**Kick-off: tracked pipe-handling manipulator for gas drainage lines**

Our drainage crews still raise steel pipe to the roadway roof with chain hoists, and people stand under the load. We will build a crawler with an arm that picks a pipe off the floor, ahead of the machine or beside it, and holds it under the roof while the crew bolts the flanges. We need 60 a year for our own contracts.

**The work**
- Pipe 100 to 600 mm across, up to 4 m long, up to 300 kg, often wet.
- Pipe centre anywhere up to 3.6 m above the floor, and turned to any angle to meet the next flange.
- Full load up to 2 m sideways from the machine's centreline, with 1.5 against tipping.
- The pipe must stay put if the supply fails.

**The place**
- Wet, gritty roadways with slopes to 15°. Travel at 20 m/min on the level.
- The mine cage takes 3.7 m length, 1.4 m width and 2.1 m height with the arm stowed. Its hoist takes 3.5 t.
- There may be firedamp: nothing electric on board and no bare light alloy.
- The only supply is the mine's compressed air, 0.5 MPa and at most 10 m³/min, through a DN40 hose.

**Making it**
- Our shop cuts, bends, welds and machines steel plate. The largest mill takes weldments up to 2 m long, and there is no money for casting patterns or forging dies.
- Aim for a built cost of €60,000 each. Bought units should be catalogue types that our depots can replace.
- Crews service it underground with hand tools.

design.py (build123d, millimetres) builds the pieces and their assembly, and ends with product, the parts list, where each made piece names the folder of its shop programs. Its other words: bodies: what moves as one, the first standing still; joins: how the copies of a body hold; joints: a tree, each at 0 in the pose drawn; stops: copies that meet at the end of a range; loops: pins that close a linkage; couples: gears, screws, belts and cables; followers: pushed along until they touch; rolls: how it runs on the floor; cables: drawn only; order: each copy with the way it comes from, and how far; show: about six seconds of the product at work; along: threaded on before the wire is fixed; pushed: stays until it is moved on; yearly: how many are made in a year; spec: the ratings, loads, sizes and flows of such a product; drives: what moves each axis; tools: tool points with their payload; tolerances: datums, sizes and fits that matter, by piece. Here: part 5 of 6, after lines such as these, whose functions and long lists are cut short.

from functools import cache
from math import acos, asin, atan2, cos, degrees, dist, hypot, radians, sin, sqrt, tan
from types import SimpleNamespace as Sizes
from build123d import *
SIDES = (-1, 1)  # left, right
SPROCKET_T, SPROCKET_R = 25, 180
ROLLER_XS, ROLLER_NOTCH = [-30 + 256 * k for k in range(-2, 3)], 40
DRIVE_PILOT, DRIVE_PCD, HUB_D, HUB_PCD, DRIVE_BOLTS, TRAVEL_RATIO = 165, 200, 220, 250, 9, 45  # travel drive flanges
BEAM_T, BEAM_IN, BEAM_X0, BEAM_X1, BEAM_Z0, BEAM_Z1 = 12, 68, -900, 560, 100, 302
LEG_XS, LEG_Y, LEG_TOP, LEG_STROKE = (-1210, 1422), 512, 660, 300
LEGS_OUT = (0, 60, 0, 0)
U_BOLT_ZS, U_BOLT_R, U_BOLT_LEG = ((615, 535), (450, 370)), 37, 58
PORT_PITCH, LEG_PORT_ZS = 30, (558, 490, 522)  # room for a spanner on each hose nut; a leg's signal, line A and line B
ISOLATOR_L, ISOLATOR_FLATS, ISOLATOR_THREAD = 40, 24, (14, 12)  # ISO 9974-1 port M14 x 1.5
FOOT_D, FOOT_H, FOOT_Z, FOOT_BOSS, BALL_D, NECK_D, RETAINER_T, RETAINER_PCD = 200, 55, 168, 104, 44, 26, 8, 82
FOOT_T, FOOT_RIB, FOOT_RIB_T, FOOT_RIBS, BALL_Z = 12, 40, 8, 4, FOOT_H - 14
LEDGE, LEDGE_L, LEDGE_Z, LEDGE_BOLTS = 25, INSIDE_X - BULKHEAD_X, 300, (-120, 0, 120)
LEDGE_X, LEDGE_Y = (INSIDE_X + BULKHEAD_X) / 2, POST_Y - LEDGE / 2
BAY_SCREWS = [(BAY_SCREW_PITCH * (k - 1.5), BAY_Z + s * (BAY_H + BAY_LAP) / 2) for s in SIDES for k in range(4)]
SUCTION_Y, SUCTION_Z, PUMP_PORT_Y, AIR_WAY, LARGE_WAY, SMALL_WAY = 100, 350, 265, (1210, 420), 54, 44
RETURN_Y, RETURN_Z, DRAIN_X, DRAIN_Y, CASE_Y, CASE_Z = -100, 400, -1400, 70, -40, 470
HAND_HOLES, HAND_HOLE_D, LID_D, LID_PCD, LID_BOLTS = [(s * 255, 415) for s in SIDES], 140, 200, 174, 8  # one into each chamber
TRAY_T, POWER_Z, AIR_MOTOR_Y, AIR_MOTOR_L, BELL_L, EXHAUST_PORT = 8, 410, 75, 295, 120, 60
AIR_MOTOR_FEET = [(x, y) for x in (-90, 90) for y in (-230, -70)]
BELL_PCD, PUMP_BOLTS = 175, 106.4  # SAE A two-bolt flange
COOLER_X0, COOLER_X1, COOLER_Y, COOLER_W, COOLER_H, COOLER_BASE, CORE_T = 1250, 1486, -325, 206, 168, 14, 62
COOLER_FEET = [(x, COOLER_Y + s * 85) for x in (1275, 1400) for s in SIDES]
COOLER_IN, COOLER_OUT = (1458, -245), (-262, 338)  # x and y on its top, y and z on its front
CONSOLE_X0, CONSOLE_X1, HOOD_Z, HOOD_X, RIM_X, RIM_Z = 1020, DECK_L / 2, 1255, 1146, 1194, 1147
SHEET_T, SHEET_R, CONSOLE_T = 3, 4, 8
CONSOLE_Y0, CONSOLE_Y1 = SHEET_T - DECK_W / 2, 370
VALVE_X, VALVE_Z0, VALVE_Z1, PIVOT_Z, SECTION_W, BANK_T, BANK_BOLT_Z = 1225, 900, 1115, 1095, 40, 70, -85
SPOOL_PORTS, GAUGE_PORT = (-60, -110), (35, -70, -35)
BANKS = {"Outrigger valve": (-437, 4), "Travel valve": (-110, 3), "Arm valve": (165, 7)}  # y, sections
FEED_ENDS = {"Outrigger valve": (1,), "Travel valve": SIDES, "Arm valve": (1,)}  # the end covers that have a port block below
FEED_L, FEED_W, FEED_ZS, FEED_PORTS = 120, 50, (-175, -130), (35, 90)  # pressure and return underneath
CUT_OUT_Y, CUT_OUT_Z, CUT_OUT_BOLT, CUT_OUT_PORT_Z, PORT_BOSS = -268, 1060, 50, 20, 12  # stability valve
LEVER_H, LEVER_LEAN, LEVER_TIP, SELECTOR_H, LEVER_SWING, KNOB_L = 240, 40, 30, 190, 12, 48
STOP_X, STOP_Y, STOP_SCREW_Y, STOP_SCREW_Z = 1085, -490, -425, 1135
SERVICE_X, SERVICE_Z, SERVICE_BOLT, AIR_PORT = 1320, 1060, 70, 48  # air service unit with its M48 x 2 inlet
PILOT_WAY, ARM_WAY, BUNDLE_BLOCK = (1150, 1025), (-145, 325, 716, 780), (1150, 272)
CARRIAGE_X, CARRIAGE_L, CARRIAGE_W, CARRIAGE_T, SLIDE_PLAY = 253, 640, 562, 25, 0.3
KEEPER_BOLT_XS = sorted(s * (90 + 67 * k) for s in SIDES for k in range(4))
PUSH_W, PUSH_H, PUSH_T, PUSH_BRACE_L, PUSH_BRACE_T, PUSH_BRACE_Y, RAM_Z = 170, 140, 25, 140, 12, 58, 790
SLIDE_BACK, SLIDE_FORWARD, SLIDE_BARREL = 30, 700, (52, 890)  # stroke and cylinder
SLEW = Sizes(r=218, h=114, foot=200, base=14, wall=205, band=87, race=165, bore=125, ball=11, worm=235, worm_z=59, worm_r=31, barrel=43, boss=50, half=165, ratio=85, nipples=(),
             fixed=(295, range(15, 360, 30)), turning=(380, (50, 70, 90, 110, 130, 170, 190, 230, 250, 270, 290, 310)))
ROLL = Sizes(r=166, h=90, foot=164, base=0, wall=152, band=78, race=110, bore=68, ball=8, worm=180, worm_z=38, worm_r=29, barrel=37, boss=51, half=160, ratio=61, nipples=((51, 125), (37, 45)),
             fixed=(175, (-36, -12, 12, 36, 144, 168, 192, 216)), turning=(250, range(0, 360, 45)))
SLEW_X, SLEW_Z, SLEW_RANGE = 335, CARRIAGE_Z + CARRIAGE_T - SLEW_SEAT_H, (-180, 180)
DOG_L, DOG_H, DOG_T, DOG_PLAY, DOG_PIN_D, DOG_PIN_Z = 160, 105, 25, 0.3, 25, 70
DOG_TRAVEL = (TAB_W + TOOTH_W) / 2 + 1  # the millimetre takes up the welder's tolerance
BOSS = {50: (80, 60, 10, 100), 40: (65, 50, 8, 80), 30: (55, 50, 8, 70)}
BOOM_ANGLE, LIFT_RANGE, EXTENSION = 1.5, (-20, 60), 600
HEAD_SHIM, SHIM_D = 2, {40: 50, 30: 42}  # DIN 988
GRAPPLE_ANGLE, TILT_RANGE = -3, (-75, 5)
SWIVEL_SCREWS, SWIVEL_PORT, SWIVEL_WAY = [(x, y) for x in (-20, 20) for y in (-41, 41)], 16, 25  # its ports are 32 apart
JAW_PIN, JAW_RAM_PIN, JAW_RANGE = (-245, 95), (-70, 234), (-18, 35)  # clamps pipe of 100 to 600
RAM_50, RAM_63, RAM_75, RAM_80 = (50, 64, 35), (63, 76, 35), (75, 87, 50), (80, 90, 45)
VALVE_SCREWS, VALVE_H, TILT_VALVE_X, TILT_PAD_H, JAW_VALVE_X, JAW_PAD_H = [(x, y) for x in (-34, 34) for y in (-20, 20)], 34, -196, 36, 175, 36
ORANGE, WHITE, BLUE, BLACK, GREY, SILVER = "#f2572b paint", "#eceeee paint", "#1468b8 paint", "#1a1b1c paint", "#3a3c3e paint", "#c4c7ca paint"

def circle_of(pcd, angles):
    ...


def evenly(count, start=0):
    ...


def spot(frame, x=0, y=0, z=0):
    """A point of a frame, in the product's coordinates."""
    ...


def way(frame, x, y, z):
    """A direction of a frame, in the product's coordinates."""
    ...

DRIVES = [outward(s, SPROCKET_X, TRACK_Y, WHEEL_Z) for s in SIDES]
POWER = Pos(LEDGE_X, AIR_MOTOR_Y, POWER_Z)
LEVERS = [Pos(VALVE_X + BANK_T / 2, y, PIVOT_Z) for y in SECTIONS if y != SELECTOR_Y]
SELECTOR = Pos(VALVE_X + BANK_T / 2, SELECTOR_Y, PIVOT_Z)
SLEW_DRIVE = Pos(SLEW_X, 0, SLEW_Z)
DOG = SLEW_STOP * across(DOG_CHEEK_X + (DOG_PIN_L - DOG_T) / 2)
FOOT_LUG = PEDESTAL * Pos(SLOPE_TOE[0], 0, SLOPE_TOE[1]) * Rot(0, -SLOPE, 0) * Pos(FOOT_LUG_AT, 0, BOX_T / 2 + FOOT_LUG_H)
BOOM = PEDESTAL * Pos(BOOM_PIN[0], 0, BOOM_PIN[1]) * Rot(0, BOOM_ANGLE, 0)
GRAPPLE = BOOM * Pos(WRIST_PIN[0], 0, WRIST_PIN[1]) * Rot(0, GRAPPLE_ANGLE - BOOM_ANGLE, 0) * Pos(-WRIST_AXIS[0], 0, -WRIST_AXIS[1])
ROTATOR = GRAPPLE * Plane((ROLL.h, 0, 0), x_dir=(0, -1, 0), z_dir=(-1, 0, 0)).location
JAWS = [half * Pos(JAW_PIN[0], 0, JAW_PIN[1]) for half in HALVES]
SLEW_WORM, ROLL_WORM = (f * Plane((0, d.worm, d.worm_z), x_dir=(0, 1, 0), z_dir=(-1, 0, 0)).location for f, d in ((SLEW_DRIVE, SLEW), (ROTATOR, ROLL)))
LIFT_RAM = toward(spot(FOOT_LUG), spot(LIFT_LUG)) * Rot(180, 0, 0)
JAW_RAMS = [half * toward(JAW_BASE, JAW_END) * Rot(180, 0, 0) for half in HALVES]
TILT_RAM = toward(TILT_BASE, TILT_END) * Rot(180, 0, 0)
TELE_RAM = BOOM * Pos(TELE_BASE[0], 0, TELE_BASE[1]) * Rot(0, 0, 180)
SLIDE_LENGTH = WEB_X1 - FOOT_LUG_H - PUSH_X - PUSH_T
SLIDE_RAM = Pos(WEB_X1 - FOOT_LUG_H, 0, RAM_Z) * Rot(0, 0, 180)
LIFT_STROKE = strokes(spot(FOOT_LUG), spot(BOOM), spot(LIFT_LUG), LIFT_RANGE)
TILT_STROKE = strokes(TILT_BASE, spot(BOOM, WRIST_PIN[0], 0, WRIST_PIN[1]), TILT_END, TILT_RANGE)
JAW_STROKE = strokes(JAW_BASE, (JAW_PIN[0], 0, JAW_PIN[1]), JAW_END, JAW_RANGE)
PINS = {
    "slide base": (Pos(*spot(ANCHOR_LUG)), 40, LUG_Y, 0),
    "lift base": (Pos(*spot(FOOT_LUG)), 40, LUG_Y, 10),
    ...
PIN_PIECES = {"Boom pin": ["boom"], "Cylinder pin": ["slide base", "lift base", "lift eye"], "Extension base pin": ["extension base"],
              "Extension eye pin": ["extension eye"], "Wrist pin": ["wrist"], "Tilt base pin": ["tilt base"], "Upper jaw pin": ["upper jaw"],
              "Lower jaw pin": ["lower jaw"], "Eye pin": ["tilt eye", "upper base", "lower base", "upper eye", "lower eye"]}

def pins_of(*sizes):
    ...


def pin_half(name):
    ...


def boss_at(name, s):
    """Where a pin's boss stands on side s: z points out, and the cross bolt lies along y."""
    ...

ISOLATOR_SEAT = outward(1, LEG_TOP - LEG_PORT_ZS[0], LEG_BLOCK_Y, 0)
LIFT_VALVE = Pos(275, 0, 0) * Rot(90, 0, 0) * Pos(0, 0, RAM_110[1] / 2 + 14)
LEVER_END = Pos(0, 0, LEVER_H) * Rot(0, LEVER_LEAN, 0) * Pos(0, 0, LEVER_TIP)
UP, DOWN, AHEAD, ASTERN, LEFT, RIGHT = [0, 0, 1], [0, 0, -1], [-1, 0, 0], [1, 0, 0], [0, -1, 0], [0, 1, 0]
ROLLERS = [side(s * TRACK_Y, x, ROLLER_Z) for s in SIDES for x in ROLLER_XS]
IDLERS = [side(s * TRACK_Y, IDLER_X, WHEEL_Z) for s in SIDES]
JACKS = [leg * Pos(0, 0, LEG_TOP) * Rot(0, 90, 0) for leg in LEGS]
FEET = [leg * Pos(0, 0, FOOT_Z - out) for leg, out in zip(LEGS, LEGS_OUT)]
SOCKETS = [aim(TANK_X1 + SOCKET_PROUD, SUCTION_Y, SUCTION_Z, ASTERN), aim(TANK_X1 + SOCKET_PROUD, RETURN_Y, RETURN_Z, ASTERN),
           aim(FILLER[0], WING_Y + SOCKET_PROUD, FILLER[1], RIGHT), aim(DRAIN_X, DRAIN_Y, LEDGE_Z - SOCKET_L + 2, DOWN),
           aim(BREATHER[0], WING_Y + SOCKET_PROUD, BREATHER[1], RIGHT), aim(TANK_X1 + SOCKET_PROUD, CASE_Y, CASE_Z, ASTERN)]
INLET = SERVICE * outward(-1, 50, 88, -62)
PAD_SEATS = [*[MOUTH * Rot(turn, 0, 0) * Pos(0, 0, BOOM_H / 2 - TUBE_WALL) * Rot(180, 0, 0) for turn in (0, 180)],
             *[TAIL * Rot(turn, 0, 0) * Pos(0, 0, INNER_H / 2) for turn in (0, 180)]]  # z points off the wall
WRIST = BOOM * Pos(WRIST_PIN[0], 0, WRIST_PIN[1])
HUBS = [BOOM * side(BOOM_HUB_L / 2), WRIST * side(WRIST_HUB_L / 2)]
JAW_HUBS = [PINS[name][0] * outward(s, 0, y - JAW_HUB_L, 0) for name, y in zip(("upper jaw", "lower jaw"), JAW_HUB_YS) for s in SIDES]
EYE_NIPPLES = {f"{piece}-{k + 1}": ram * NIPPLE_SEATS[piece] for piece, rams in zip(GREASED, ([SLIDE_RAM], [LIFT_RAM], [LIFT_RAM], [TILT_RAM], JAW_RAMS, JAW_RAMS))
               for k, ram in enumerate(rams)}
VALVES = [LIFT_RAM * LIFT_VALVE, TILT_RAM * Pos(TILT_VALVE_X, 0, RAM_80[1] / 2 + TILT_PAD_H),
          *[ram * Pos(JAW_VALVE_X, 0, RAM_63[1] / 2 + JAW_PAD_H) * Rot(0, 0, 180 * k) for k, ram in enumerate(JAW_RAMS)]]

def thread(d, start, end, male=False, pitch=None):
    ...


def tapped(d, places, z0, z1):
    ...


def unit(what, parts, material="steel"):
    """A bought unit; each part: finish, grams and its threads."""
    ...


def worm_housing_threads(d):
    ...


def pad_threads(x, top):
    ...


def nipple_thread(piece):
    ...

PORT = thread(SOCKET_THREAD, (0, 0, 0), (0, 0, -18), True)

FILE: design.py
unit("hydraulic travel drive: piston motor 22/12 cm3, shifting by its load, spring-applied brake 60 N m, planetary gearbox 45:1",
     {"Travel motor": (BLACK, 26000, *tapped(12, circle_of(DRIVE_PCD, evenly(DRIVE_BOLTS)), -BEAM_IN, -46)), "Travel rotor": ("steel", 5500),
      "Travel hub": (BLACK, 18000, *tapped(12, circle_of(HUB_PCD, evenly(DRIVE_BOLTS)), -SPROCKET_T / 2, -34))})
unit("weld-on lashing ring 2 t, white", {"Ring clip": (WHITE, 90), "Lashing ring": (WHITE, 160)})
unit("weld-on lashing ring 2 t, black", {"Track ring clip": (BLACK, 90), "Track ring": (BLACK, 160)})
unit("U-bolt pipe clip DIN 3570 M10, 8.8, for 64 tube", {"U-bolt": (BLUE, 140, *[thread(10, (s * U_BOLT_R, 30, 0), (s * U_BOLT_R, U_BOLT_LEG, 0), True) for s in SIDES])})
unit("push-in grommet for a 54 hole", {"Large grommet": ("black rubber", 12)}, "rubber NBR")
unit("push-in grommet for a 44 hole", {"Small grommet": ("black rubber", 16)}, "rubber NBR")
unit("grease nipple DIN 71412 A M6", {"Grease nipple": ("zinc steel", 4, thread(6, (0, 0, 0), (0, 0, -5), True))})
# Cylinders and hose blocks come from a hydraulics maker, with strokes, mounts and ports to order; their seals aren't drawn
unit("hydraulic cylinder 50/35 x 300, 150 bar, ball end, with end-of-stroke bypass, counterbalance valve and gauge port",
     {"Outrigger barrel": (BLUE, 6300, thread(ISOLATOR_THREAD[0], spot(ISOLATOR_SEAT), spot(ISOLATOR_SEAT, z=-ISOLATOR_THREAD[1] - 3))), "Outrigger rod": (BLUE, 3800)})
unit("piston gauge isolator 4 cm3, 400 bar, M14 x 1.5", {"Signal isolator": ("zinc steel", 110, thread(ISOLATOR_THREAD[0], (0, 0, 0), (0, 0, -ISOLATOR_THREAD[1]), True))})
unit("hydraulic cylinder 63/35 x 730, 150 bar, with double pilot check valve", {"Slide barrel": (BLUE, 12000, nipple_thread("Slide barrel")),
                                                 "Slide rod": ("chrome", 7500, thread(24, (SLIDE_LENGTH + 15, 0, 0), (SLIDE_LENGTH + PUSH_T + 33, 0, 0), True))})
unit(f"hydraulic cylinder 110/56 x {LIFT_STROKE[1] - LIFT_STROKE[0]:.0f}, for 180 bar",
     {"Lift barrel": (BLUE, 21000, nipple_thread("Lift barrel"), *[thread(8, spot(LIFT_VALVE, x, y), spot(LIFT_VALVE, x, y, -14)) for x, y in VALVE_SCREWS]),
      "Lift rod": ("chrome", 19000, nipple_thread("Lift rod"))})
unit("double counterbalance valve, set to 180 bar, flange mounted, with swan-neck tails", {"Lift valve": (GREY, 1600)})
# Fully out, 1925 between its pins, the rod buckles at 172 kN: 3.7 times its push of 46 kN at 105 bar
unit("hydraulic cylinder 75/50 x 600, 150 bar, with holding valve", {"Extension barrel": (BLUE, 16000), "Extension rod": ("chrome", 21000)})
unit(f"hydraulic cylinder 80/45 x {TILT_STROKE[1] - TILT_STROKE[0]:.0f}, 150 bar, with head trunnions, ISO MT1",
     {"Tilt barrel": (BLUE, 9500, *pad_threads(TILT_VALVE_X, RAM_80[1] / 2 + TILT_PAD_H)), "Tilt rod": ("chrome", 7500, nipple_thread("Tilt rod"))})
unit("wrapped plain bush ISO 3547, 35 x 39 x 12, PTFE lined", {"Trunnion bush": ("bronze", 21)})
for d, grams in ((40, 11), (30, 10)):
    unit(f"shim ring DIN 988 {d} x {SHIM_D[d]} x {HEAD_SHIM}", {f"Shim ring {d}": ("steel", grams)})
unit("double counterbalance valve, flange mounted", {"Tilt valve": (GREY, 1400)})
unit(f"hydraulic cylinder 63/35 x {JAW_STROKE[1] - JAW_STROKE[0]:.0f}, 150 bar",
     {"Jaw barrel": (BLUE, 7500, nipple_thread("Jaw barrel"), *pad_threads(JAW_VALVE_X, RAM_63[1] / 2 + JAW_PAD_H)), "Jaw rod": ("chrome", 4500, nipple_thread("Jaw rod"))})
unit("double pilot check valve, flange mounted", {"Jaw valve": (GREY, 1400)})
unit("slew drive 14 inch, self-locking worm reducer 85:1 on a ball slewing ring, 11.2 kN m",
     {"Slew housing": (BLACK, 35000, *worm_housing_threads(SLEW)), "Slew ring": (BLACK, 23000, *tapped(16, circle_of(*SLEW.turning), SLEW.h, SLEW.h - 32)),
      "Slew worm": ("steel", 4500), "Slew worm cap": (BLACK, 600)})

unit("slew drive 9 inch, self-locking worm reducer 61:1 on a ball slewing ring, 7.3 kN m",
     {"Rotator housing": (WHITE, 24000, *worm_housing_threads(ROLL)), "Rotator ring": (WHITE, 17000, *tapped(16, circle_of(*ROLL.turning), ROLL.h, ROLL.h - 32)),
      "Rotator worm": ("steel", 4000), "Rotator worm cap": (GREY, 600), "Rotator nipple": ("#c0201e plastic", 8, thread(6, (0, 0, 0), (0, 0, -5), True))})
unit("hydraulic orbital motor 160 cm3, 300 N m at 140 bar, SAE A flange", {"Orbital motor": (BLACK, 6000), "Orbital shaft": ("steel", 1600)})
unit("oil swivel, two ways, 250 bar, with a flow divider in its spindle", {"Swivel body": (BLACK, 4800, *tapped(10, SWIVEL_SCREWS, 0, 22)), "Swivel spindle": ("steel", 3300)})
unit("hose block for six lines, ports 30 apart, weld-on", {"Hose block": (ORANGE, 2800)})
unit("bulkhead block for six hoses, weld-on", {"Console block": (WHITE, 2800)})
unit("vane air motor 9 kW at 5 bar, governed to 2000 rpm",
     {"Air motor": (GREY, 42000, thread(EXHAUST_PORT, (0, -AIR_MOTOR_L, 0), (0, 24 - AIR_MOTOR_L, 0)), *tapped(12, AIR_MOTOR_FEET, LEDGE_Z - POWER_Z, LEDGE_Z - POWER_Z + 22),
                    *[thread(10, (x, 0, z), (x, -18, z)) for x, z in circle_of(BELL_PCD, evenly(4, 45))]), "Air motor rotor": ("steel", 14000)})
unit("exhaust silencer M60", {"Silencer": ("zinc steel", 2000, thread(EXHAUST_PORT, (0, 0, 0), (0, 0, -20), True))})
unit("air-blast oil cooler 4 kW, steel core with bypass valve and inlet plenum", {"Oil cooler": (BLACK, 9000, *tapped(8, COOLER_FEET, LEDGE_Z, LEDGE_Z + COOLER_BASE))})
unit("pump bell housing 200 for SAE A", {"Bell housing": (GREY, 6000, *[thread(10, (0, BELL_L, s * PUMP_BOLTS / 2), (0, BELL_L - 22, s * PUMP_BOLTS / 2)) for s in SIDES])})
unit("flexible claw coupling 28/16, keyed", {"Coupling": ("steel", 1500)})
unit("gear pump 16 cm3, 150 bar, SAE A flange", {"Gear pump": (GREY, 6500), "Pump gear": ("steel", 600)})
unit("suction strainer M33 with shut-off ball valve and hose tail", {"Suction strainer": ("zinc steel", 1100, PORT)})
unit("return filter 10 micron M33, with service check valve", {"Return filter": (BLUE, 1800, PORT)})
unit("quick fill coupling ISO 7241-A M33, with dust cap", {"Fill coupling": (BLACK, 450, PORT)})
unit("splash-proof tank breather M33, opens at 0.2 bar", {"Tank breather": (BLACK, 150, PORT)})
unit("adapter M33 for two leak-oil hoses", {"Drain adapter": ("zinc steel", 400, PORT)})
unit("pressure gauge 40, 250 bar, M10 x 1", {"Oil gauge": ("stainless steel", 150, thread(10, (0, 0, 0), (0, 0, -10), True, 1))})
unit("oil drain valve M33 with cap", {"Drain valve": ("zinc steel", 700, PORT)})
unit("oil level and temperature gauge, 76 centres", {"Level gauge": ("#6b675c paint", 200)})
unit("hollow bolt M10 with seals, for the level gauge", {"Gauge screw": ("zinc steel", 22, thread(10, (0, 0, -10), (0, 0, -25), True))})
unit("load-sensing lever valve bank with unloader, 4 spring-centred, pressure-compensated spools set to 3.5 L/min out and 1.8 in; in the middle both lines go to tank at 3 bar",
     {"Outrigger valve": (BLACK, 12000), "Outrigger lever": ("zinc steel", 200, thread(10, spot(LEVER_END), spot(LEVER_END, z=-15), True))})
unit("lever valve bank, 2 spring-centred spools, selector with three detents (travel, legs, arm) and 150 bar relief",
     {"Travel valve": (BLACK, 11500, thread(10, GAUGE_PORT, (*GAUGE_PORT[:2], GAUGE_PORT[2] - 14), pitch=1)),
      "Travel lever": ("zinc steel", 200, thread(10, spot(LEVER_END), spot(LEVER_END, z=-15), True)),
      "Selector lever": ("zinc steel", 150, thread(10, (0, 0, SELECTOR_H), (0, 0, SELECTOR_H - 15), True))})
unit("load-sensing lever valve bank with unloader, 7 spring-centred, pressure-compensated spools with set flows; "
     "port reliefs: boom out 105 bar, tilt down 100, slew and rotator 140, grip 70 to 150",
     {"Arm valve": (BLACK, 18000), "Arm lever": ("zinc steel", 200, thread(10, spot(LEVER_END), spot(LEVER_END, z=-15), True))})
unit("hydraulic overload cut-out valve, two tandem pilots set to 22 bar, with creep button", {"Stability valve": (BLACK, 5000)})
unit("taper knob M10", {"Knob": ("black plastic", 22, thread(10, (0, 0, 0), (0, 0, -15)))}, "bakelite")
unit("pneumatic emergency stop valve with mushroom button",
     {"Stop valve": (GREY, 900, thread(8, *[(CONSOLE_X0 + SHEET_T - STOP_X + x, STOP_SCREW_Y - STOP_Y, STOP_SCREW_Z - HOOD_Z) for x in (0, 16)])),
      "Stop button": ("#c0201e plastic", 25)})
unit("air service unit DN40: pilot dump valve, water separator, regulator with gauge, lubricator",
     {"Air service unit": (GREY, 6500, thread(AIR_PORT, (50, -88, -62), (50, -66, -62)))})
unit("air inlet ball valve DN40 with claw coupling", {"Air inlet valve": ("brass", 1500, thread(AIR_PORT, (0, 0, 0), (0, 0, -18), True))}, "brass")


# ---------------------------------------------------------------- order of assembly, with the welds (MAG fillets) and press fits made on the way

# Weld beads aren't drawn; each weldment is machined and painted before bushes, grommets and bought units go in
# Grommets snap in by their groove, and stand as pressed
JOINS, GROUPS = [], {}


def n(name, *numbers):
    return [f"{name}-{k}" for k in numbers]


def run_of(name, count, lot=0):
    """The first, second ... lot of so many copies."""
    return n(name, *range(lot * count + 1, (lot + 1) * count + 1))


def listed(copies):
    return [copies] if isinstance(copies, str) else list(copies)


def put(copies, come=None, travel=300):
    return {"put": listed(copies), **({"from": come, "travel": travel} if come else {})}


def fed(copies, *moves):
    """Put by several straight moves, given from its place outward."""
    return {"put": listed(copies), "path": [list(move) for move in moves]}


def join(kind, copies, *others):
    JOINS.extend([copy, other, kind] for copy in listed(copies) for more in others for other in listed(more))


def weld(copies, come, travel, *others):
    join("weld", copies, *others)
    return put(copies, come, travel)


def press(copies, come, travel, other):
    join("press", copies, other)
    return put(copies, come, travel)


def group(name, *steps):
    GROUPS[name] = {"group": name, "steps": list(steps)}
    return GROUPS[name]


def within(*names):
    """All copies of these groups."""
    return [copy for name in names for step in GROUPS[name]["steps"] for item in step.get("put", ())
            for copy in (within(item[1:]) if item[0] == "@" else [item])]


def hand(s):
    return RIGHT if s > 0 else LEFT


def back(direction):
    return [-v for v in direction]


def pin_copy(kind, name):
    d = PINS[name][1]
    return f"{kind} {d}-{pins_of(d).index(name) + 1}"


def pin_set(name):
    """Pin, cross bolt and nut."""
    pin = next(f"{piece}-{names.index(name) + 1}" for piece, names in PIN_PIECES.items() if name in names)
    return [pin, pin_copy("Cross bolt", name), pin_copy("Lock nut", name)]


def pinned(name):
    (pin, bolt, nut), along = pin_set(name), way(boss_at(name, -1), 0, 1, 0)
    return [put(pin, LEFT, 2 * pin_half(name) + 200), put(bolt, along, 110), fed(nut, [-0.25 * BOSS[PINS[name][1]][0] * v - 4 * v for v in along], (0, -600, 0))]


def bossed(name, left, right):
    return [weld(pin_copy("Locking boss", name), LEFT, 120, left), weld(pin_copy("Boss", name), RIGHT, 120, right)]


def track_beam(k, s):
    outer, inner, top = f"Beam outer plate-{k + 1}", f"Beam inner plate-{k + 1}", f"Beam top-{k + 1}"
    walls = [group(f"{plate} with bars", put(plate), weld([f"Roller bar-{2 * k + j + 1}", *run_of("Guide bar", 2, 2 * k + j)], hand(come), 100, plate))
             for j, (plate, come) in enumerate(((outer, -s), (inner, s)))]
    join("weld", outer, run_of("Beam bulkhead", 2, k))
    return [*walls, group(f"track beam {k + 1}", put(f"@{inner} with bars"), weld(run_of("Beam bulkhead", 2, k), hand(s), 200, inner),
                          put(f"@{outer} with bars", hand(s)), weld(top, UP, 200, outer, inner), weld(f"Top skid-{k + 1}", UP, 100, top),
                          *[step for j in (2 * k + 1, 2 * k + 2) for step in [put([f"Track ring clip-{j}", f"Track ring-{j}"], hand(s), 100)]])]


def track_gear(k, s):
    one, rollers = lambda *names: [f"{name}-{k + 1}" for name in names], len(ROLLER_XS)
    return [group(f"idler {k + 1}", put(one("Idler axle", "Idler wheel")), put(one("Idler yoke"), ASTERN, 350), put(run_of("Yoke screw", 2, k), AHEAD, 220),
                  put(one("Track adjuster"), ASTERN, 100)),
            put(f"@idler {k + 1}", AHEAD, 750), fed(one("Adjuster nut"), (50, 0, 0), (0, 0, -250)),
            *[put([f"Roller axle-{j}", f"Roller shell-{j}"], DOWN, 200) for j in range(rollers * k + 1, rollers * (k + 1) + 1)],
            put(run_of("Roller screw", 2 * rollers, k), DOWN, 120),
            put(one("Travel motor", "Travel rotor", "Travel hub"), hand(s), 400), fed(run_of("Drive screw", DRIVE_BOLTS, k), (0, -200 * s, 0), (500, 0, 0)),
            put(one("Sprocket"), hand(s), 200), put(run_of("Sprocket screw", DRIVE_BOLTS, k), hand(s), 160),
            put(one("Tensioner cover"), hand(s), 100), put(run_of("Hatch screw", 2, k), hand(s), 60),
            {"put": one("Track chain"), "in_place": "wound"}]  # laid round the wheels and closed by its master pin; drawn as one rigid piece


def outrigger(k):
    s, one = SIDES[k % 2], lambda *names: [f"{name}-{k + 1}" for name in names]
    join("clamp", run_of("U-bolt", 2, k), one("Outrigger barrel"))
    return [group(f"leg {k + 1}", put(one("Outrigger barrel", "Outrigger rod")), put(one("Signal isolator"), hand(-s), 60)),
            put(f"@leg {k + 1}", hand(s), 250), put(run_of("U-bolt", 2, k), hand(s), 150), fed(run_of("U-bolt nut", 4, k), (0, -60 * s, 0), (0, 0, -600))]


def outrigger_foot(k):
    s, plate, boss = SIDES[k % 2], f"Outrigger foot-{k + 1}", f"Foot boss-{k + 1}"
    return [group(f"foot {k + 1}", put(plate), weld(boss, UP, 60, plate), weld(run_of("Foot rib", FOOT_RIBS, k), UP, 60, plate, boss)),
            put(f"@foot {k + 1}", DOWN, 150), put(f"Ball retainer-{k + 1}", hand(s), 200),
            *[fed(f"Retainer screw-{4 * k + j + 1}", (0, 0, 25), way(FEET[k], 2 * x, 0, 0), (0, 250 * s, 0)) for j, (x, _) in enumerate(circle_of(RETAINER_PCD, evenly(4, 45)))]]


def nipple_of(copy):
    """The nipple in a cylinder's eye; those of the hubs come before them."""
    return f"Grease nipple-{len(HUBS) + len(JAW_HUBS) + list(EYE_NIPPLES).index(copy) + 1}"


def greased(*copies):
    return [put(nipple_of(copy), way(EYE_NIPPLES[copy], 0, 0, 1), 80) for copy in copies if copy in EYE_NIPPLES]


def cylinder(name, k, barrel, rod, valve):
    off = way(VALVES[k], 0, 0, 1)
    return group(f"{name} cylinder", put([barrel, rod]), *greased(barrel, rod), put(valve, off, 100), put(run_of("Block screw", 4, k), off, 150))


def finger_box(f, first, second):
    bands = [f"Finger outer band-{f}", f"Finger inner band-{f}"]
    return group(f"finger {f}", put(first), weld(bands, RIGHT, 100, first), weld(f"Finger tip-{f}", RIGHT, 100, first),
                 weld(second, RIGHT, 100, bands, f"Finger tip-{f}"))


def bushed(k, s, hub):
    return press(f"Jaw bush-{k}", hand(s), 150, hub)


BOOM_AHEAD, BOOM_UP, GRIP_AHEAD, GRIP_UP = way(BOOM, -1, 0, 0), way(BOOM, 0, 0, 1), way(GRAPPLE, -1, 0, 0), way(GRAPPLE, 0, 0, 1)
CHANNELS, SKIRTS, WEBS, CHEEKS = ["Left channel-1", "Right channel-1"], ["Left skirt-1", "Right skirt-1"], ["Slide web-1", "Right slide web-1"], run_of("Pedestal cheek", 2)
ROOTS, FRAMES, HEADS = ["Left root plate-1", "Right root plate-1"], ["Console frame-1", "Console end-1"], run_of("Head cheek", 2)
UPPER_TUBES, LOWER_TUBES, BACKINGS = run_of("Upper jaw tube", 3), run_of("Lower jaw tube", 3), run_of("Lug backing", 2)
for k, s in enumerate(SIDES):
    join("weld", run_of("Track ring clip", 2, k), f"Beam outer plate-{k + 1}")
    join("weld", run_of("Ring clip", 4, k), SKIRTS[k])
join("weld", run_of("Cross beam", 2), run_of("Beam inner plate", 2))
join("weld", "Pedestal front-1", "Pedestal flange-1", CHEEKS[0])
join("weld", BACKINGS, CHEEKS[0])
join("weld", "Right tank end-1", "Tank floor-1", "Tank shell-1", "Tank back-1")
join("press", "Dog pin-1", run_of("Stop cheek", 2))
join("weld", UPPER_TUBES, n("Finger hub plate", 1, 4))
join("weld", LOWER_TUBES, n("Finger hub plate", 5, 6))

ORDER = [
    # undercarriage
    *track_beam(0, -1), *track_beam(1, 1),
    put(run_of("Cross beam", 2)), put("@track beam 1", LEFT), put("@track beam 2", RIGHT),
    *[weld(n("Pillar", j, j + 2), UP, 200, f"Cross beam-{j}") for j in (1, 2)], *[weld(f"Pillar pad-{j}", UP, 100, f"Pillar-{j}") for j in range(1, 5)],
    *track_gear(0, -1), *track_gear(1, 1),

    # chassis, with outriggers, tank and power unit
    *[group(f"post {j}", put(f"Outrigger post-{j}"), weld([f"Post cap-{j}", *run_of("Post chock", 4, j - 1)], hand(SIDES[1 - j % 2]), 150, f"Outrigger post-{j}"))
      for j in range(1, 5)],
    group("vented end", put("Right tank end-1"), weld(n("Tank socket", 3, 5), RIGHT, 100, "Right tank end-1"), weld("Vent pipe-1", LEFT, 200, "Tank socket-5")),
    group("tank", put("Tank floor-1"), weld("Tank shell-1", UP, 450, "Tank floor-1"), weld("Tank baffle-1", ASTERN, 400, "Tank floor-1", "Tank shell-1"),
          weld("Tank back-1", ASTERN, 100, "Tank floor-1", "Tank shell-1"), put("@vented end", RIGHT, 600),
          weld("Tank end-1", LEFT, 250, "Tank floor-1", "Tank shell-1", "Tank back-1"), weld(n("Tank socket", 1, 2, 6), ASTERN, 100, "Tank back-1"),
          weld(run_of("Cover ring", 2), ASTERN, 100, "Tank back-1"),
          weld("Tank socket-4", DOWN, 100, "Tank floor-1"), weld(run_of("Gauge pad", 2), AHEAD, 100, "Tank shell-1"),
          put(run_of("Level gauge", 2), AHEAD, 100), put(run_of("Gauge screw", 4), AHEAD, 60), put("Drain valve-1", DOWN, 60),
          put(run_of("Cover gasket", 2), ASTERN, 100), put(run_of("Cleaning cover", 2), ASTERN, 100), put(run_of("Tank screw", 2 * LID_BOLTS), ASTERN, 100)),
    group("power unit", put(["Air motor-1", "Air motor rotor-1"]), put("Power tray-1", DOWN, 100), put(run_of("Motor foot screw", 4), DOWN, 60), put("Silencer-1", LEFT, 300),
          put("Oil cooler-1", LEFT, 300), put(run_of("Cooler screw", 4), DOWN, 60),
          put("Coupling-1", RIGHT, 450), put("Bell housing-1", RIGHT, 450), put(run_of("Pump screw", 4), RIGHT, 450), put(["Gear pump-1", "Pump gear-1"], RIGHT, 400),
          put(n("Pump screw", 5, 6), RIGHT, 350)),
    group("chassis", put("Deck-1"), weld(run_of("Deck pad", 4), DOWN, 50, "Deck-1"), weld("Hose kerb-1", UP, 50, "Deck-1"),
          weld(CHANNELS, DOWN, 300, "Deck-1"), weld(run_of("Cross member", 2), DOWN, 300, "Deck-1", CHANNELS),
          weld(run_of("Deck rib", 2), DOWN, 300, "Deck-1", CHANNELS), *[put(f"@post {j}", DOWN, 500) for j in range(1, 5)],
          *[weld(f"Ledge-{j}", DOWN, 200, f"Outrigger post-{j + 2}") for j in (1, 2)],
          *[weld(SKIRTS[k], hand(s), 100, "Deck-1", n("Outrigger post", k + 1, k + 3)) for k, s in enumerate(SIDES)],
          *[weld(f"Tank ledge-{k + 1}", DOWN, 200, SKIRTS[k], f"Outrigger post-{k + 1}") for k in (0, 1)],
          weld("Rear bulkhead-1", DOWN, 400, CHANNELS, SKIRTS, run_of("Ledge", 2)), weld("Nose plate-1", AHEAD, 100, "Deck-1", SKIRTS, run_of("Tank ledge", 2)),
          weld("Tail plate-1", ASTERN, 100, "Deck-1", n("Outrigger post", 3, 4), run_of("Ledge", 2)),
          *[put([f"Ring clip-{j}", f"Lashing ring-{j}"], hand(SIDES[j > 4]), 100) for j in range(1, 9)],
          press("Large grommet-1", UP, 50, "Deck-1"), *[step for k in range(4) for step in outrigger(k)],
          put("@tank", DOWN, 600), put(run_of("Ledge screw", 6), DOWN, 200), put(["Suction strainer-1", "Return filter-1", "Drain adapter-1"], ASTERN, 300),
          put(["Fill coupling-1", "Tank breather-1"], RIGHT, 200), put("@power unit", DOWN, 450), put(run_of("Ledge screw", 6, 1), DOWN, 200),
          put("Bay cover-1", ASTERN, 100), put(run_of("Bay screw", len(BAY_SCREWS)), ASTERN, 60), *[step for k in range(4) for step in outrigger_foot(k)]),
    put("@chassis", UP, 700), *[step for k, s in enumerate(SIDES) for step in (fed(run_of("Chassis bolt", 4, k), (0, 0, -60), (0, 450 * s, 0)),
                                                                               fed(run_of("Chassis nut", 4, k), (0, 0, 40), (0, 100 * s, 0), (0, 0, -110), (0, 350 * s, 0)))],

    # slide
    group("slide base", put("Slide flange-1"), weld(WEBS, UP, 200, "Slide flange-1"), weld("Slide nose-1", UP, 200, "Slide flange-1", WEBS),
          *[step for k, s in enumerate(SIDES) for step in (weld(run_of("Slide gusset", 4, k), hand(s), 100, "Slide flange-1", WEBS[k]),
                                                           weld(f"Slide rail-{k + 1}", UP, 100, WEBS[k]), weld(f"Wear strip-{k + 1}", UP, 100, f"Slide rail-{k + 1}"))]),
    put("@slide base", UP), put(run_of("Slide bolt", 14), UP, 250),
    *[fed(run_of("Slide nut", 7, k), (0, 0, -40), (0, 100 * s, 0), (0, 0, -170), (0, 350 * s, 0)) for k, s in enumerate(SIDES)],
    *[group(f"keeper {k + 1}", put(f"Keeper-{k + 1}"), put(run_of("Keeper liner", 2, k), UP, 100), put(run_of("Liner screw", 4, k), UP, 100)) for k in (0, 1)],
    group("carriage", put("Carriage plate-1"), weld(run_of("Side bar", 2), DOWN, 100, "Carriage plate-1"), weld("Push plate-1", DOWN, 100, "Carriage plate-1"),
          weld(run_of("Push brace", 2), DOWN, 200, "Carriage plate-1", "Push plate-1"), weld(run_of("Stop cheek", 2), UP, 100, "Carriage plate-1"),
          put("Stop dog-1", UP, 150), put("Dog pin-1", ASTERN, 120), put(run_of("Slide pad", 4), DOWN, 200), put(run_of("Pad screw", 8), DOWN, 200),
          put(run_of("Keeper shim", 2), DOWN, 200), put(["@keeper 1", "@keeper 2"], DOWN, 200), put(run_of("Keeper screw", 2 * len(KEEPER_BOLT_XS)), DOWN, 200),
          put(run_of("Guide shim", 2), AHEAD, CARRIAGE_L + 50),
          *[put(run_of(name, count, k), come, 60) for k, come in enumerate((AHEAD, ASTERN)) for name, count in (("Rail scraper", 2), ("Scraper screw", 4))],
          put(["Slew housing-1", "Slew ring-1", "Slew worm-1", "Slew worm cap-1"], UP, 100), put(run_of("Worm cap screw", 4), ASTERN, 100), put(run_of("Slew screw", 12), DOWN, 220),
          put(["Orbital motor-1", "Orbital shaft-1"], AHEAD, 350), put(run_of("Motor screw", 2), AHEAD, 300)),
    put("@carriage", ASTERN, 1700),
    group("slide cylinder", put("Anchor plate-1"), weld("Anchor rib-1", ASTERN, 100, "Anchor plate-1"),
          weld(n("Base lug", 1, 2), AHEAD, 100, "Anchor plate-1"), *bossed("slide base", "Base lug-1", "Base lug-2"),
          put(["Slide barrel-1", "Slide rod-1"], AHEAD, 200), *greased("Slide barrel-1"), *pinned("slide base")),
    put("@slide cylinder", ASTERN, 1700), put(run_of("Anchor screw", 6), ASTERN, 600), fed("Rod nut-1", (-60, 0, 0), (0, 0, 350)),

    # console
    group("console", put("Console floor-1"), weld(FRAMES, UP, 100, "Console floor-1"), weld("Console block-1", UP, 600, "Console floor-1"), weld("Valve plate-1", UP, 400, FRAMES),
          *[weld(f"Lid bar-{k + 1}", UP, 200, FRAMES[k]) for k in (0, 1)], weld("Console hood-1", UP, 600, FRAMES, "Console floor-1"),
          weld("Console back-1", ASTERN, 100, FRAMES, "Console floor-1"),
          fed(["Arm valve-1", *run_of("Arm lever", 7)], (0, -30, 0), (0, 0, 400)),
          put(["Outrigger valve-1", *run_of("Outrigger lever", 4)], UP, 400), put(["Travel valve-1", *run_of("Travel lever", 2), "Selector lever-1"], UP, 400),
          *[fed(run_of("Valve screw", 3, k), (110, 0, 0), (0, -30 * s, 0), (0, 0, 450)) for k, s in enumerate(SIDES)],
          put(run_of("Knob", 13), way(LEVER_END, 0, 0, 1), 100), put("Knob-14", UP, 150), fed("Oil gauge-1", (0, 0, 20), (0, -50, 0), (0, 0, 350)),
          put("Stability valve-1", UP, 400), fed(n("Valve screw", 7, 8), (110, 0, 0), (0, 0, 450)),
          press("Small grommet-1", RIGHT, 50, FRAMES[1]), put("Air service unit-1", RIGHT, 150), put(n("Panel screw", 2, 3), RIGHT, 150), put("Air inlet valve-1", ASTERN, 150),
          fed("Stop valve-1", (0, 0, -250), (55, 0, 0), (0, -250, 0)), put("Panel screw-1", AHEAD, 60), put("Stop button-1", UP, 200)),
    put("@console", UP, 400), fed(run_of("Floor screw", 4), (0, 0, 100), (0, -800, 0)), put("Console lid-1", UP, 100), put(run_of("Lid screw", 4), UP, 100),
    put("Console cover-1", LEFT, 100), put(run_of("Cover screw", 4), LEFT, 60),

    # pedestal
    group("slope", put("Pedestal front-1"), *[weld(rib, way(FOOT_LUG, 0, 0, -1), 300, "Pedestal front-1") for rib in BACKINGS]),
    group("pedestal", put("Pedestal flange-1"), weld(CHEEKS[0], UP, 100, "Pedestal flange-1"),
          put("@slope", RIGHT, 350), weld(CHEEKS[1], RIGHT, 200, "Pedestal flange-1", "Pedestal front-1", BACKINGS),
          weld("Pedestal back-1", ASTERN, 500, "Pedestal flange-1", CHEEKS),  # closes the box once the ribs are welded
          *[step for k, s in enumerate(SIDES) for step in (weld(f"Pedestal doubler-{k + 1}", hand(s), 150, CHEEKS[k]),
                                                           weld([f"{size} gusset-{k + 1}" for size in ("Small", "Middle", "Tall")], hand(s), 150, "Pedestal flange-1", CHEEKS[k]))],
          *bossed("boom", "Pedestal doubler-1", "Pedestal doubler-2"), weld(n("Base lug", 3, 4), UP, 400, "Pedestal front-1"), *bossed("lift base", "Base lug-3", "Base lug-4")),
    put("@pedestal", UP, 400), put(run_of("Pedestal screw", 12), UP, 650),
    cylinder("lift", 0, "Lift barrel-1", "Lift rod-1", "Lift valve-1"), put("@lift cylinder", UP, 400), *pinned("lift base"),

    # boom
    group("outer boom", put("Boom tube-1"), weld(ROOTS[0], LEFT, 100, "Boom tube-1"), weld("Root cap-1", RIGHT, 250, ROOTS[0]), weld(ROOTS[1], RIGHT, 100, "Boom tube-1", "Root cap-1"),
          weld("Boom hub-1", LEFT, 300, ROOTS), *bossed("extension base", *ROOTS), *[weld(f"Collar half-{k + 1}", hand(s), 200, "Boom tube-1") for k, s in enumerate(SIDES)],
          weld("Lug pad-1", back(BOOM_UP), 100, "Boom tube-1"), weld(run_of("Lift lug", 2), back(BOOM_UP), 100, "Lug pad-1"), *bossed("lift eye", "Lift lug-1", "Lift lug-2"),
          *[press(f"Boom bush-{k + 1}", hand(s), 150, "Boom hub-1") for k, s in enumerate(SIDES)], put("Grease nipple-1", back(BOOM_AHEAD), 100),
          press(n("Small grommet", 2, 3), RIGHT, 100, ROOTS[1]),
          *[fed(run_of(name, 2, k), [0, 50 * s, 0], way(BOOM, -200, 0, 0)) for k, s in enumerate(SIDES) for name in ("Button shim", "Wear button")]),
    group("inner boom", put("Inner boom tube-1"), *[weld(HEADS[k], hand(s), 100, "Inner boom tube-1") for k, s in enumerate(SIDES)],
          *[step for name in ("extension eye", "wrist", "tilt base") for step in bossed(name, *HEADS)], weld("Hose block-1", RIGHT, 100, HEADS[1]),
          *[step for k, s in enumerate(SIDES) for step in (put(run_of("Button shim", 2, k + 2), hand(s), 100), press(run_of("Wear button", 2, k + 2), hand(s), 100, "Inner boom tube-1"))],
          *[step for k, seat in enumerate(PAD_SEATS[2:]) for step in (*[put(f"{name}-{k + 3}", way(seat, 0, 0, 1), 100) for name in ("Pad shim", "Boom pad")],
                                                                      fed(run_of("Tail screw", 2, k), way(seat, 0, 0, -40), way(BOOM, 200, 0, 0)))]),
    *[group(f"trunnion {k + 1}", put(f"Trunnion plate-{k + 1}"), press(f"Trunnion bush-{k + 1}", hand(s), 50, f"Trunnion plate-{k + 1}")) for k, s in enumerate(SIDES)],
    cylinder("tilt", 1, "Tilt barrel-1", "Tilt rod-1", "Tilt valve-1"),
    group("tilt drive", put("@tilt cylinder"), put("@trunnion 1", LEFT, 100), put("@trunnion 2", RIGHT, 100)),
    group("boom", put("@outer boom"), put(["Extension barrel-1", "Extension rod-1"], BOOM_AHEAD, 1500), *pinned("extension base"), put("@inner boom", BOOM_AHEAD, 1500),
          *[step for k, come in enumerate((BOOM_UP, back(BOOM_UP))) for step in (*[put(f"{name}-{k + 1}", BOOM_AHEAD, 400) for name in ("Pad shim", "Boom pad")],
                                                                                put(run_of("Mouth screw", 2, k), come, 150))],
          put("@tilt drive", BOOM_UP, 350), put([*run_of("Shim ring 30", 2), *run_of("Shim ring 40", 2)], BOOM_AHEAD, 200), *pinned("tilt base"), *pinned("extension eye")),
    put("@boom", UP, 400), *pinned("boom"), *pinned("lift eye"),

    # wrist and grapple
    finger_box(1, *n("Finger hub plate", 1, 2)), finger_box(2, *n("Finger hub plate", 3, 4)), finger_box(3, "Finger hub plate-5", "Finger plate-1"),
    finger_box(4, *n("Finger plate", 2, 3)), finger_box(5, "Finger plate-4", "Finger hub plate-6"),
    group("upper jaw", put("Jaw lug-1"), weld(UPPER_TUBES[1:], LEFT, 300, "Jaw lug-1"), weld("Jaw lug-2", RIGHT, 200, UPPER_TUBES[1:]), *bossed("upper eye", "Jaw lug-1", "Jaw lug-2"),
          put("@finger 1", LEFT, 200), put("@finger 2", RIGHT, 200), put(UPPER_TUBES[0], LEFT, 350),
          *[weld(f"Jaw hub-{k + 1}", hand(s), 150, run_of("Finger hub plate", 2, k)) for k, s in enumerate(SIDES)],
          *[bushed(k + 1, s, f"Jaw hub-{k + 1}") for k, s in enumerate(SIDES)], put(n("Grease nipple", 3, 4), back(GRIP_AHEAD), 100)),
    group("lower jaw", put("@finger 4"), weld(LOWER_TUBES, LEFT, 500, n("Finger plate", 2, 3)),
          *[weld(f"Jaw lug-{k + 3}", hand(s), 300, LOWER_TUBES[1:]) for k, s in enumerate(SIDES)], *bossed("lower eye", "Jaw lug-3", "Jaw lug-4"),
          put("@finger 3", LEFT, 200), put("@finger 5", RIGHT, 200), *bossed("lower jaw", "Finger hub plate-5", "Finger hub plate-6")),
    group("grapple body", put("Grapple flange-1"), weld(run_of("Inner body plate", 2), GRIP_AHEAD, 100, "Grapple flange-1"),
          *bossed("upper base", *run_of("Inner body plate", 2)), *bossed("lower base", *run_of("Inner body plate", 2)),
          weld(run_of("Outer body plate", 2), GRIP_AHEAD, 350, "Grapple flange-1"), *bossed("upper jaw", *run_of("Outer body plate", 2)),
          *[weld(f"Jaw hub-{k + 3}", hand(s), 150, f"Outer body plate-{k + 1}") for k, s in enumerate(SIDES)],
          *[bushed(k + 3, s, f"Jaw hub-{k + 3}") for k, s in enumerate(SIDES)],
          fed(n("Grease nipple", 5, 6), [-20 * v for v in GRIP_AHEAD], [-250 * v for v in GRIP_UP])),
    group("wrist", put("Wrist flange-1"), weld(run_of("Wrist plate", 2), back(GRIP_AHEAD), 100, "Wrist flange-1"), weld("Wrist hub-1", LEFT, 300, run_of("Wrist plate", 2)),
          *bossed("tilt eye", *run_of("Wrist plate", 2)), *[press(f"Wrist bush-{k + 1}", hand(s), 200, "Wrist hub-1") for k, s in enumerate(SIDES)],
          put("Grease nipple-2", back(BOOM_AHEAD), 100), press("Small grommet-4", RIGHT, 200, "Wrist plate-2"),
          put(["Swivel body-1", "Swivel spindle-1"], GRIP_AHEAD, 100), put(run_of("Swivel screw", 4), back(GRIP_AHEAD), 250),
          put(["Rotator housing-1", "Rotator ring-1", "Rotator worm-1", "Rotator worm cap-1", *run_of("Rotator nipple", 2)], GRIP_AHEAD, 200),
          put(run_of("Worm cap screw", 4, 1), LEFT, 100),
          put(run_of("Rotator screw", 8), back(GRIP_AHEAD), 250), put(["Orbital motor-2", "Orbital shaft-2"], RIGHT, 150), put(run_of("Motor screw", 2, 1), RIGHT, 300)),
    put("@wrist", BOOM_AHEAD, 1200), put(run_of("Shim ring 40", 2, 1), back(BOOM_UP), 150), *pinned("wrist"), *pinned("tilt eye"),
    put("@grapple body", GRIP_AHEAD, 700), put(n("Grapple screw", 1, 2, 3, 4, 5, 7), GRIP_AHEAD, 700),
    fed(n("Grapple screw", 6, 8), way(GRAPPLE, -70, 0, 0), way(GRAPPLE, 0, 0, 60), way(GRAPPLE, -600, 0, 0)),
    put("@lower jaw", GRIP_AHEAD, 800), *pinned("lower jaw"), put("@upper jaw", GRIP_UP, 500), *pinned("upper jaw"),
    cylinder("upper jaw", 2, "Jaw barrel-1", "Jaw rod-1", "Jaw valve-1"), put("@upper jaw cylinder", GRIP_UP, 300), *pinned("upper base"), *pinned("upper eye"),
    cylinder("lower jaw", 3, "Jaw barrel-2", "Jaw rod-2", "Jaw valve-2"), put("@lower jaw cylinder", back(GRIP_UP), 300), *pinned("lower base"), *pinned("lower eye"),
]
join("press", run_of("Wear button", 4), "Boom tube-1")
for j in range(1, 5):
    join("weld", f"Outrigger post-{j}", f"Cross member-{(j + 1) // 2}", "Deck-1")


# ---------------------------------------------------------------- bodies, joints and drives

def but(copies, *others):
    return [copy for copy in copies if copy not in others]


def hinge(name, on, moves, frame, axis, span=None, **more):
    return {"name": name, "type": "hinge", "on": on, "moves": moves, "at": spot(frame), "axis": axis, **({"range": list(span)} if span else {}), **more}


def slide(name, on, moves, frame, span):
    return {"name": name, "type": "slide", "on": on, "moves": moves, "at": spot(frame), "axis": way(frame, 1, 0, 0), "range": list(span)}


HANDS = ("left", "right")
CORNERS = [f"{end} {hand_name} outrigger" for end in ("front", "rear") for hand_name in HANDS]
LEVER_COPIES = [*run_of("Outrigger lever", 4), *run_of("Travel lever", 2), *run_of("Arm lever", 7)]
LEVER_NAMES = [f"{name} lever" for name in (*CORNERS, "left track", "right track", "slew", "slide", "lift", "extension", "tilt", "rotator", "grip")]
RAMS = {"lift": ("pedestal", "boom", LIFT_RAM, LIFT_STROKE, "lift eye", "Lift rod-1"),
        "tilt": ("inner boom", "wrist", TILT_RAM, TILT_STROKE, "tilt eye", "Tilt rod-1"),
        "upper jaw": ("grapple", "upper jaw", JAW_RAMS[0], JAW_STROKE, "upper eye", "Jaw rod-1"),
        "lower jaw": ("grapple", "lower jaw", JAW_RAMS[1], JAW_STROKE, "lower eye", "Jaw rod-2")}

BODIES = {
    "chassis": [],
    "carriage": [*but(within("carriage"), "Slew ring-1", "Slew worm-1", "Orbital shaft-1", "Stop dog-1"), "Slide rod-1", "Rod nut-1"],
    "stop dog": ["Stop dog-1"],
    "slew worm": ["Slew worm-1", "Orbital shaft-1"],
    "pedestal": [*within("pedestal"), "Slew ring-1", *run_of("Pedestal screw", 12), *pin_set("boom"), *pin_set("lift base")],
    "boom": [*within("outer boom"), "Extension barrel-1", *pin_set("extension base"), *pin_set("lift eye"), *run_of("Boom pad", 2), *run_of("Pad shim", 2), *run_of("Mouth screw", 4)],
    "inner boom": [*within("inner boom", "trunnion 1", "trunnion 2"), "Extension rod-1", *pin_set("extension eye"), *pin_set("wrist"), *pin_set("tilt base"),
                   *run_of("Shim ring 40", 4), *run_of("Shim ring 30", 2)],
    "wrist": [*but(within("wrist"), "Rotator ring-1", "Rotator worm-1", "Orbital shaft-2", "Swivel spindle-1"), *pin_set("tilt eye")],
    "rotator worm": ["Rotator worm-1", "Orbital shaft-2"],
    "grapple": [*within("grapple body"), "Rotator ring-1", "Swivel spindle-1", *run_of("Grapple screw", 8), *pin_set("upper jaw"), *pin_set("upper base"), *pin_set("lower base")],
    "upper jaw": [*within("upper jaw"), *pin_set("upper eye")],
    "lower jaw": [*within("lower jaw"), *pin_set("lower jaw"), *pin_set("lower eye")],
    "pump shaft": ["Air motor rotor-1", "Coupling-1", "Pump gear-1"],
    "selector": ["Selector lever-1", "Knob-14"],
}
JOINTS = [
    slide("slide", "chassis", "carriage", SLIDE_RAM, (-SLIDE_BACK, SLIDE_FORWARD)),
    hinge("slew", "carriage", "pedestal", SLEW_DRIVE, UP, SLEW_RANGE),
    slide("stop dog", "carriage", "stop dog", DOG * Pos(0, DOG_PIN_Z, DOG_T / 2), (-DOG_TRAVEL, DOG_TRAVEL)),
    hinge("lift", "pedestal", "boom", BOOM, RIGHT, LIFT_RANGE),
    slide("extension", "boom", "inner boom", TELE_RAM, (0, EXTENSION)),
    hinge("tilt", "inner boom", "wrist", WRIST, RIGHT, TILT_RANGE),
    hinge("rotator", "wrist", "grapple", ROTATOR, GRIP_AHEAD),  # all round, through the oil swivel
    hinge("upper jaw", "grapple", "upper jaw", JAWS[0], RIGHT, JAW_RANGE),
    hinge("lower jaw", "grapple", "lower jaw", JAWS[1], LEFT, JAW_RANGE),
    hinge("slew motor", "carriage", "slew worm", SLEW_WORM, AHEAD),
    hinge("rotator motor", "wrist", "rotator worm", ROLL_WORM, RIGHT),
    hinge("pump", "chassis", "pump shaft", POWER, RIGHT),  # the air motor runs steadily, and powers every drive through the oil
    hinge("selector", "chassis", "selector", SELECTOR, RIGHT, (-LEVER_SWING, LEVER_SWING), holds_by=["Selector lever-1", "Travel valve-1"]),  # by the valve's detents
]
COUPLES = [{"follows": "slew motor", "drive": "slew", "ratio": SLEW.ratio, "between": ["Slew worm-1", "Slew ring-1"], "unit": True},
           {"follows": "rotator motor", "drive": "rotator", "ratio": ROLL.ratio, "between": ["Rotator worm-1", "Rotator ring-1"], "unit": True}]
LOOPS = []
STOPS = [{"joint": joint, "at": at, "between": [f"{ram} rod-1", f"{ram} barrel-1"]}
         for joint, ram, ends in (("slide", "Slide", (-SLIDE_BACK, SLIDE_FORWARD)), ("extension", "Extension", (0, EXTENSION))) for at in ends]
STOPS += [{"joint": joint, "at": at, "between": ["Stop dog-1", "Dog pin-1"]} for joint, ends in (("slew", SLEW_RANGE), ("stop dog", (-DOG_TRAVEL, DOG_TRAVEL))) for at in ends]

# At 150 bar, or at the port relief: the cylinders' force times their lever; the worms pass 40% of the motors' torque.
# Lift, tilt and jaws give "rated" on their shortest lever (149, 179 and 120) and "peak" as drawn; 300 kg at full reach asks 18700 of the lift at most.
# At 150 bar the jaws hold a wet, upright pipe of 300 kg with twice its weight; for thin, light pipe their relief is turned down.
# Slide and extension pull with "rated" and push with "peak". Each arm spool's flow is set to its speed, in L/min: slide 15, slew 20, lift 16 up and 12 down,
# extension 21 out and 12 in, tilt 14 down and 10 up, rotator 24, jaws 11; each leg's 3.5 out and 1.8 in.
# The pump gives 28, so each speed is that of an axis, or a pair, moving alone
# One lever works both jaws through a flow divider; they are listed as two drives
ACTUATORS = [
    {"joint": "slide", "by": ["Slide barrel-1", "Slide rod-1"], "rated": 32000, "peak": 46000, "speed": 80, "brake": True},
    {"joint": "slew", "by": ["Orbital motor-1", "Orbital shaft-1"], "rated": 8000, "peak": 10200, "speed": 9, "brake": True},
    {"joint": "lift", "by": ["Lift barrel-1", "Lift rod-1"], "rated": 21000, "peak": 37000, "speed": 6, "brake": True},
    {"joint": "extension", "by": ["Extension barrel-1", "Extension rod-1"], "rated": 36000, "peak": 46000, "speed": 80, "brake": True},
    {"joint": "tilt", "by": ["Tilt barrel-1", "Tilt rod-1"], "rated": 9000, "peak": 13000, "speed": 10, "brake": True},
    {"joint": "rotator", "by": ["Orbital motor-2", "Orbital shaft-2"], "rated": 3000, "peak": 7300, "speed": 15, "brake": True},
    {"joint": "upper jaw", "by": ["Jaw barrel-1", "Jaw rod-1"], "rated": 5600, "peak": 7300, "speed": 11, "brake": True},
    {"joint": "lower jaw", "by": ["Jaw barrel-2", "Jaw rod-2"], "rated": 5600, "peak": 7300, "speed": 11, "brake": True},
]
for name, (base_body, eye_body, frame, stroke, end, rod) in RAMS.items():
    BODIES |= {f"{name} barrel": but(within(f"{name} cylinder"), rod, nipple_of(rod)), f"{name} rod": [rod, nipple_of(rod)]}
    JOINTS += [hinge(f"{name} barrel", base_body, f"{name} barrel", frame, RIGHT), slide(f"{name} rod", f"{name} barrel", f"{name} rod", frame, stroke)]
    LOOPS.append({"between": [f"{name} rod", eye_body], "at": spot(PINS[end][0]), "axis": RIGHT})
for k, (name, out) in enumerate(zip(CORNERS, LEGS_OUT)):
    foot, ends = name.replace("outrigger", "foot"), (-out, LEG_STROKE - out)
    BODIES |= {name: [f"Outrigger rod-{k + 1}"], foot: [*within(f"foot {k + 1}"), f"Ball retainer-{k + 1}", *run_of("Retainer screw", 4, k)]}
    JOINTS += [slide(name, "chassis", name, JACKS[k], ends), hinge(foot, name, foot, FEET[k] * Pos(0, 0, BALL_Z), UP, (-8, 8), type="ball", slack=True)]
    STOPS += [{"joint": name, "at": at, "between": [f"Outrigger rod-{k + 1}", f"Outrigger barrel-{k + 1}"]} for at in ends]
    ACTUATORS.append({"joint": name, "by": [f"Outrigger barrel-{k + 1}", f"Outrigger rod-{k + 1}"], "rated": 29000, "peak": 29400, "speed": 30, "brake": True})
for k, name in enumerate(HANDS):
    track, motor, idler = f"{name} track", f"{name} travel motor", f"{name} idler"
    BODIES |= {f"{name} sprocket": [f"Travel hub-{k + 1}", f"Sprocket-{k + 1}", *run_of("Sprocket screw", DRIVE_BOLTS, k)], motor: [f"Travel rotor-{k + 1}"],
               idler: [f"Idler wheel-{k + 1}"]}
    JOINTS += [hinge(track, "chassis", f"{name} sprocket", DRIVES[k], LEFT), hinge(motor, "chassis", motor, DRIVES[k], LEFT), hinge(idler, "chassis", idler, IDLERS[k], LEFT)]
    COUPLES += [{"follows": motor, "drive": track, "ratio": -TRAVEL_RATIO, "between": [f"Travel rotor-{k + 1}", f"Travel hub-{k + 1}"], "unit": True},
                {"follows": idler, "drive": track, "between": [f"Idler wheel-{k + 1}", f"Sprocket-{k + 1}"], "belt": f"Track chain-{k + 1}"}]
    # The torque is that of the low gear (80 degrees a second), the speed that of the high gear (1100 N m)
    ACTUATORS.append({"joint": track, "by": [f"Travel motor-{k + 1}", f"Travel rotor-{k + 1}"], "rated": 2000, "peak": 2300, "speed": 148, "brake": True})
for k, frame in enumerate(ROLLERS):
    BODIES[f"roller {k + 1}"] = [f"Roller shell-{k + 1}"]
    JOINTS.append(hinge(f"roller {k + 1}", "chassis", f"roller {k + 1}", frame, LEFT))
# A spring in the valve centres each lever when the hand lets go. Spools, stop button and the inlet valve's handle have no joints
for k, (name, copy) in enumerate(zip(LEVER_NAMES, LEVER_COPIES)):
    BODIES[name] = [copy, f"Knob-{k + 1}"]
    JOINTS.append(hinge(name, "chassis", name, LEVERS[k], RIGHT, (-LEVER_SWING, LEVER_SWING), holds_by="hand"))


# ---------------------------------------------------------------- hoses

def lay(*points, on="chassis"):
    """Corners of a hose that is bent as tightly as it may be."""
    return [(on, point, 3.3) for point in points]


def hang(body, *points):
    """Corners of a hose that hangs in wide bends."""
    return [(body, point, 40) for point in points]


def hose(d, *runs):
    """A wire-braid hose with crimped ends; each corner gives the two ends of its bend."""
    corners = [(body, Vector(point), radius * d) for run in runs for body, point, radius in run]
    ends = [(corners[0][0], corners[0][1], corners[1][1] - corners[0][1])]
    for k, ((_, before, _), (body, corner, radius), (_, after, _)) in enumerate(zip(corners, corners[1:], corners[2:])):
        coming, going = corner - before, after - corner
        reach = min(radius * tan(radians(coming.get_angle(going)) / 2), (corner - ends[-1][1]).length, going.length / (1 if k == len(corners) - 3 else 2))
        ends += [(body, corner - coming.normalized() * reach, coming), (body, corner + going.normalized() * reach, going)]
    ends.append((corners[-1][0], corners[-1][1], corners[-1][1] - corners[-2][1]))
    ends = [end for end, following in zip(ends, ends[1:]) if (following[1] - end[1]).length > 2] + ends[-1:]
    return {"d": d, "finish": "black rubber", "through": [[body, list(point), list(heading.normalized())] for body, point, heading in ends]}


DN2, DN6, DN8, DN10, DN13, DN19, DN25, DN32, PILOT, SLEEVE = 5, 12, 13.5, 15.5, 21, 27, 36, 44, 8, 45  # outside diameters; up to DN10 compact hose, EN 857 1SC
DROP_XS, LANE_ZS = (1425, 1385), (732, 760)  # the first of each pair is line A, the second line B
PORT_X, FEED_X, FEED_Z = VALVE_X + BANK_T + PORT_BOSS, VALVE_X + FEED_L, PIVOT_Z + sum(FEED_ZS) / 2  # the valves' work ports, and those behind the travel bank's port blocks
FEED_YS = [y + s * (count * SECTION_W + FEED_W) / 2 for name, (y, count) in BANKS.items() for s in FEED_ENDS[name]]  # from left to right
LINES = ((0, 1), (1, -1))  # A and B: index, and the side that each takes


def from_port(y, port_z, k, z):
    """From a port of a valve, back to a lane, and down to a height."""
    return lay((PORT_X, y, port_z), (DROP_XS[k], y, port_z), (DROP_XS[k], y, z))


def from_spool(lever, k, z):
    return from_port(LEVERS[LEVER_NAMES.index(f"{lever} lever")].position.Y, PIVOT_Z + SPOOL_PORTS[k], k, z)


def to_valve(valve, body, s):
    """Into a holding valve's port, from the right."""
    return hang(body, *[spot(valve, s * PORT_PITCH / 2, y, VALVE_H / 2) for y in (-115, -42)])


def supply_hoses():
    pilot_y, pilot_z, pump_z = CONSOLE_Y1 + 16, PILOT_WAY[1], POWER_Z + 42
    pilots = [lay((STOP_X + 12, STOP_Y + d, HOOD_Z - 80), (PILOT_WAY[0], STOP_Y + d, pilot_z + d), (PILOT_WAY[0], pilot_y + 10, pilot_z + d)) for d in (-6, 6)]
    return [hose(DN32, lay((*AIR_WAY, SERVICE_Z - 130), (*AIR_WAY, POWER_Z + 65), spot(POWER, -107, -100, 65))),
            hose(PILOT, pilots[0], lay((PILOT_WAY[0], pilot_y, 800), (1230, pilot_y, 800), (SERVICE_X + 118, AIR_WAY[1], 800), spot(INLET, 0, -32, 30))),
            hose(PILOT, pilots[1], lay((SERVICE_X - 88, pilot_y - 2, pilot_z + 6))),
            hose(DN25, lay(spot(SOCKETS[0], z=100), (650, SUCTION_Y, SUCTION_Z), (980, PUMP_PORT_Y, POWER_Z), (LEDGE_X - 44, PUMP_PORT_Y, POWER_Z))),
            hose(DN13, lay((LEDGE_X + 50, PUMP_PORT_Y, pump_z), (LEDGE_X + 70, PUMP_PORT_Y, 590), (1460, FEED_YS[2], 590), (1460, FEED_YS[2], FEED_Z),
                           (FEED_X, FEED_YS[2], FEED_Z))),
            hose(DN19, lay((FEED_X, FEED_YS[1], FEED_Z), (1430, FEED_YS[1], FEED_Z), (*COOLER_IN, 620), (*COOLER_IN, LEDGE_Z + COOLER_H + PORT_BOSS))),
            hose(DN19, lay((COOLER_X0 - PORT_BOSS, *COOLER_OUT), (1040, *COOLER_OUT), (600, RETURN_Y, RETURN_Z), spot(SOCKETS[1], z=190)))]
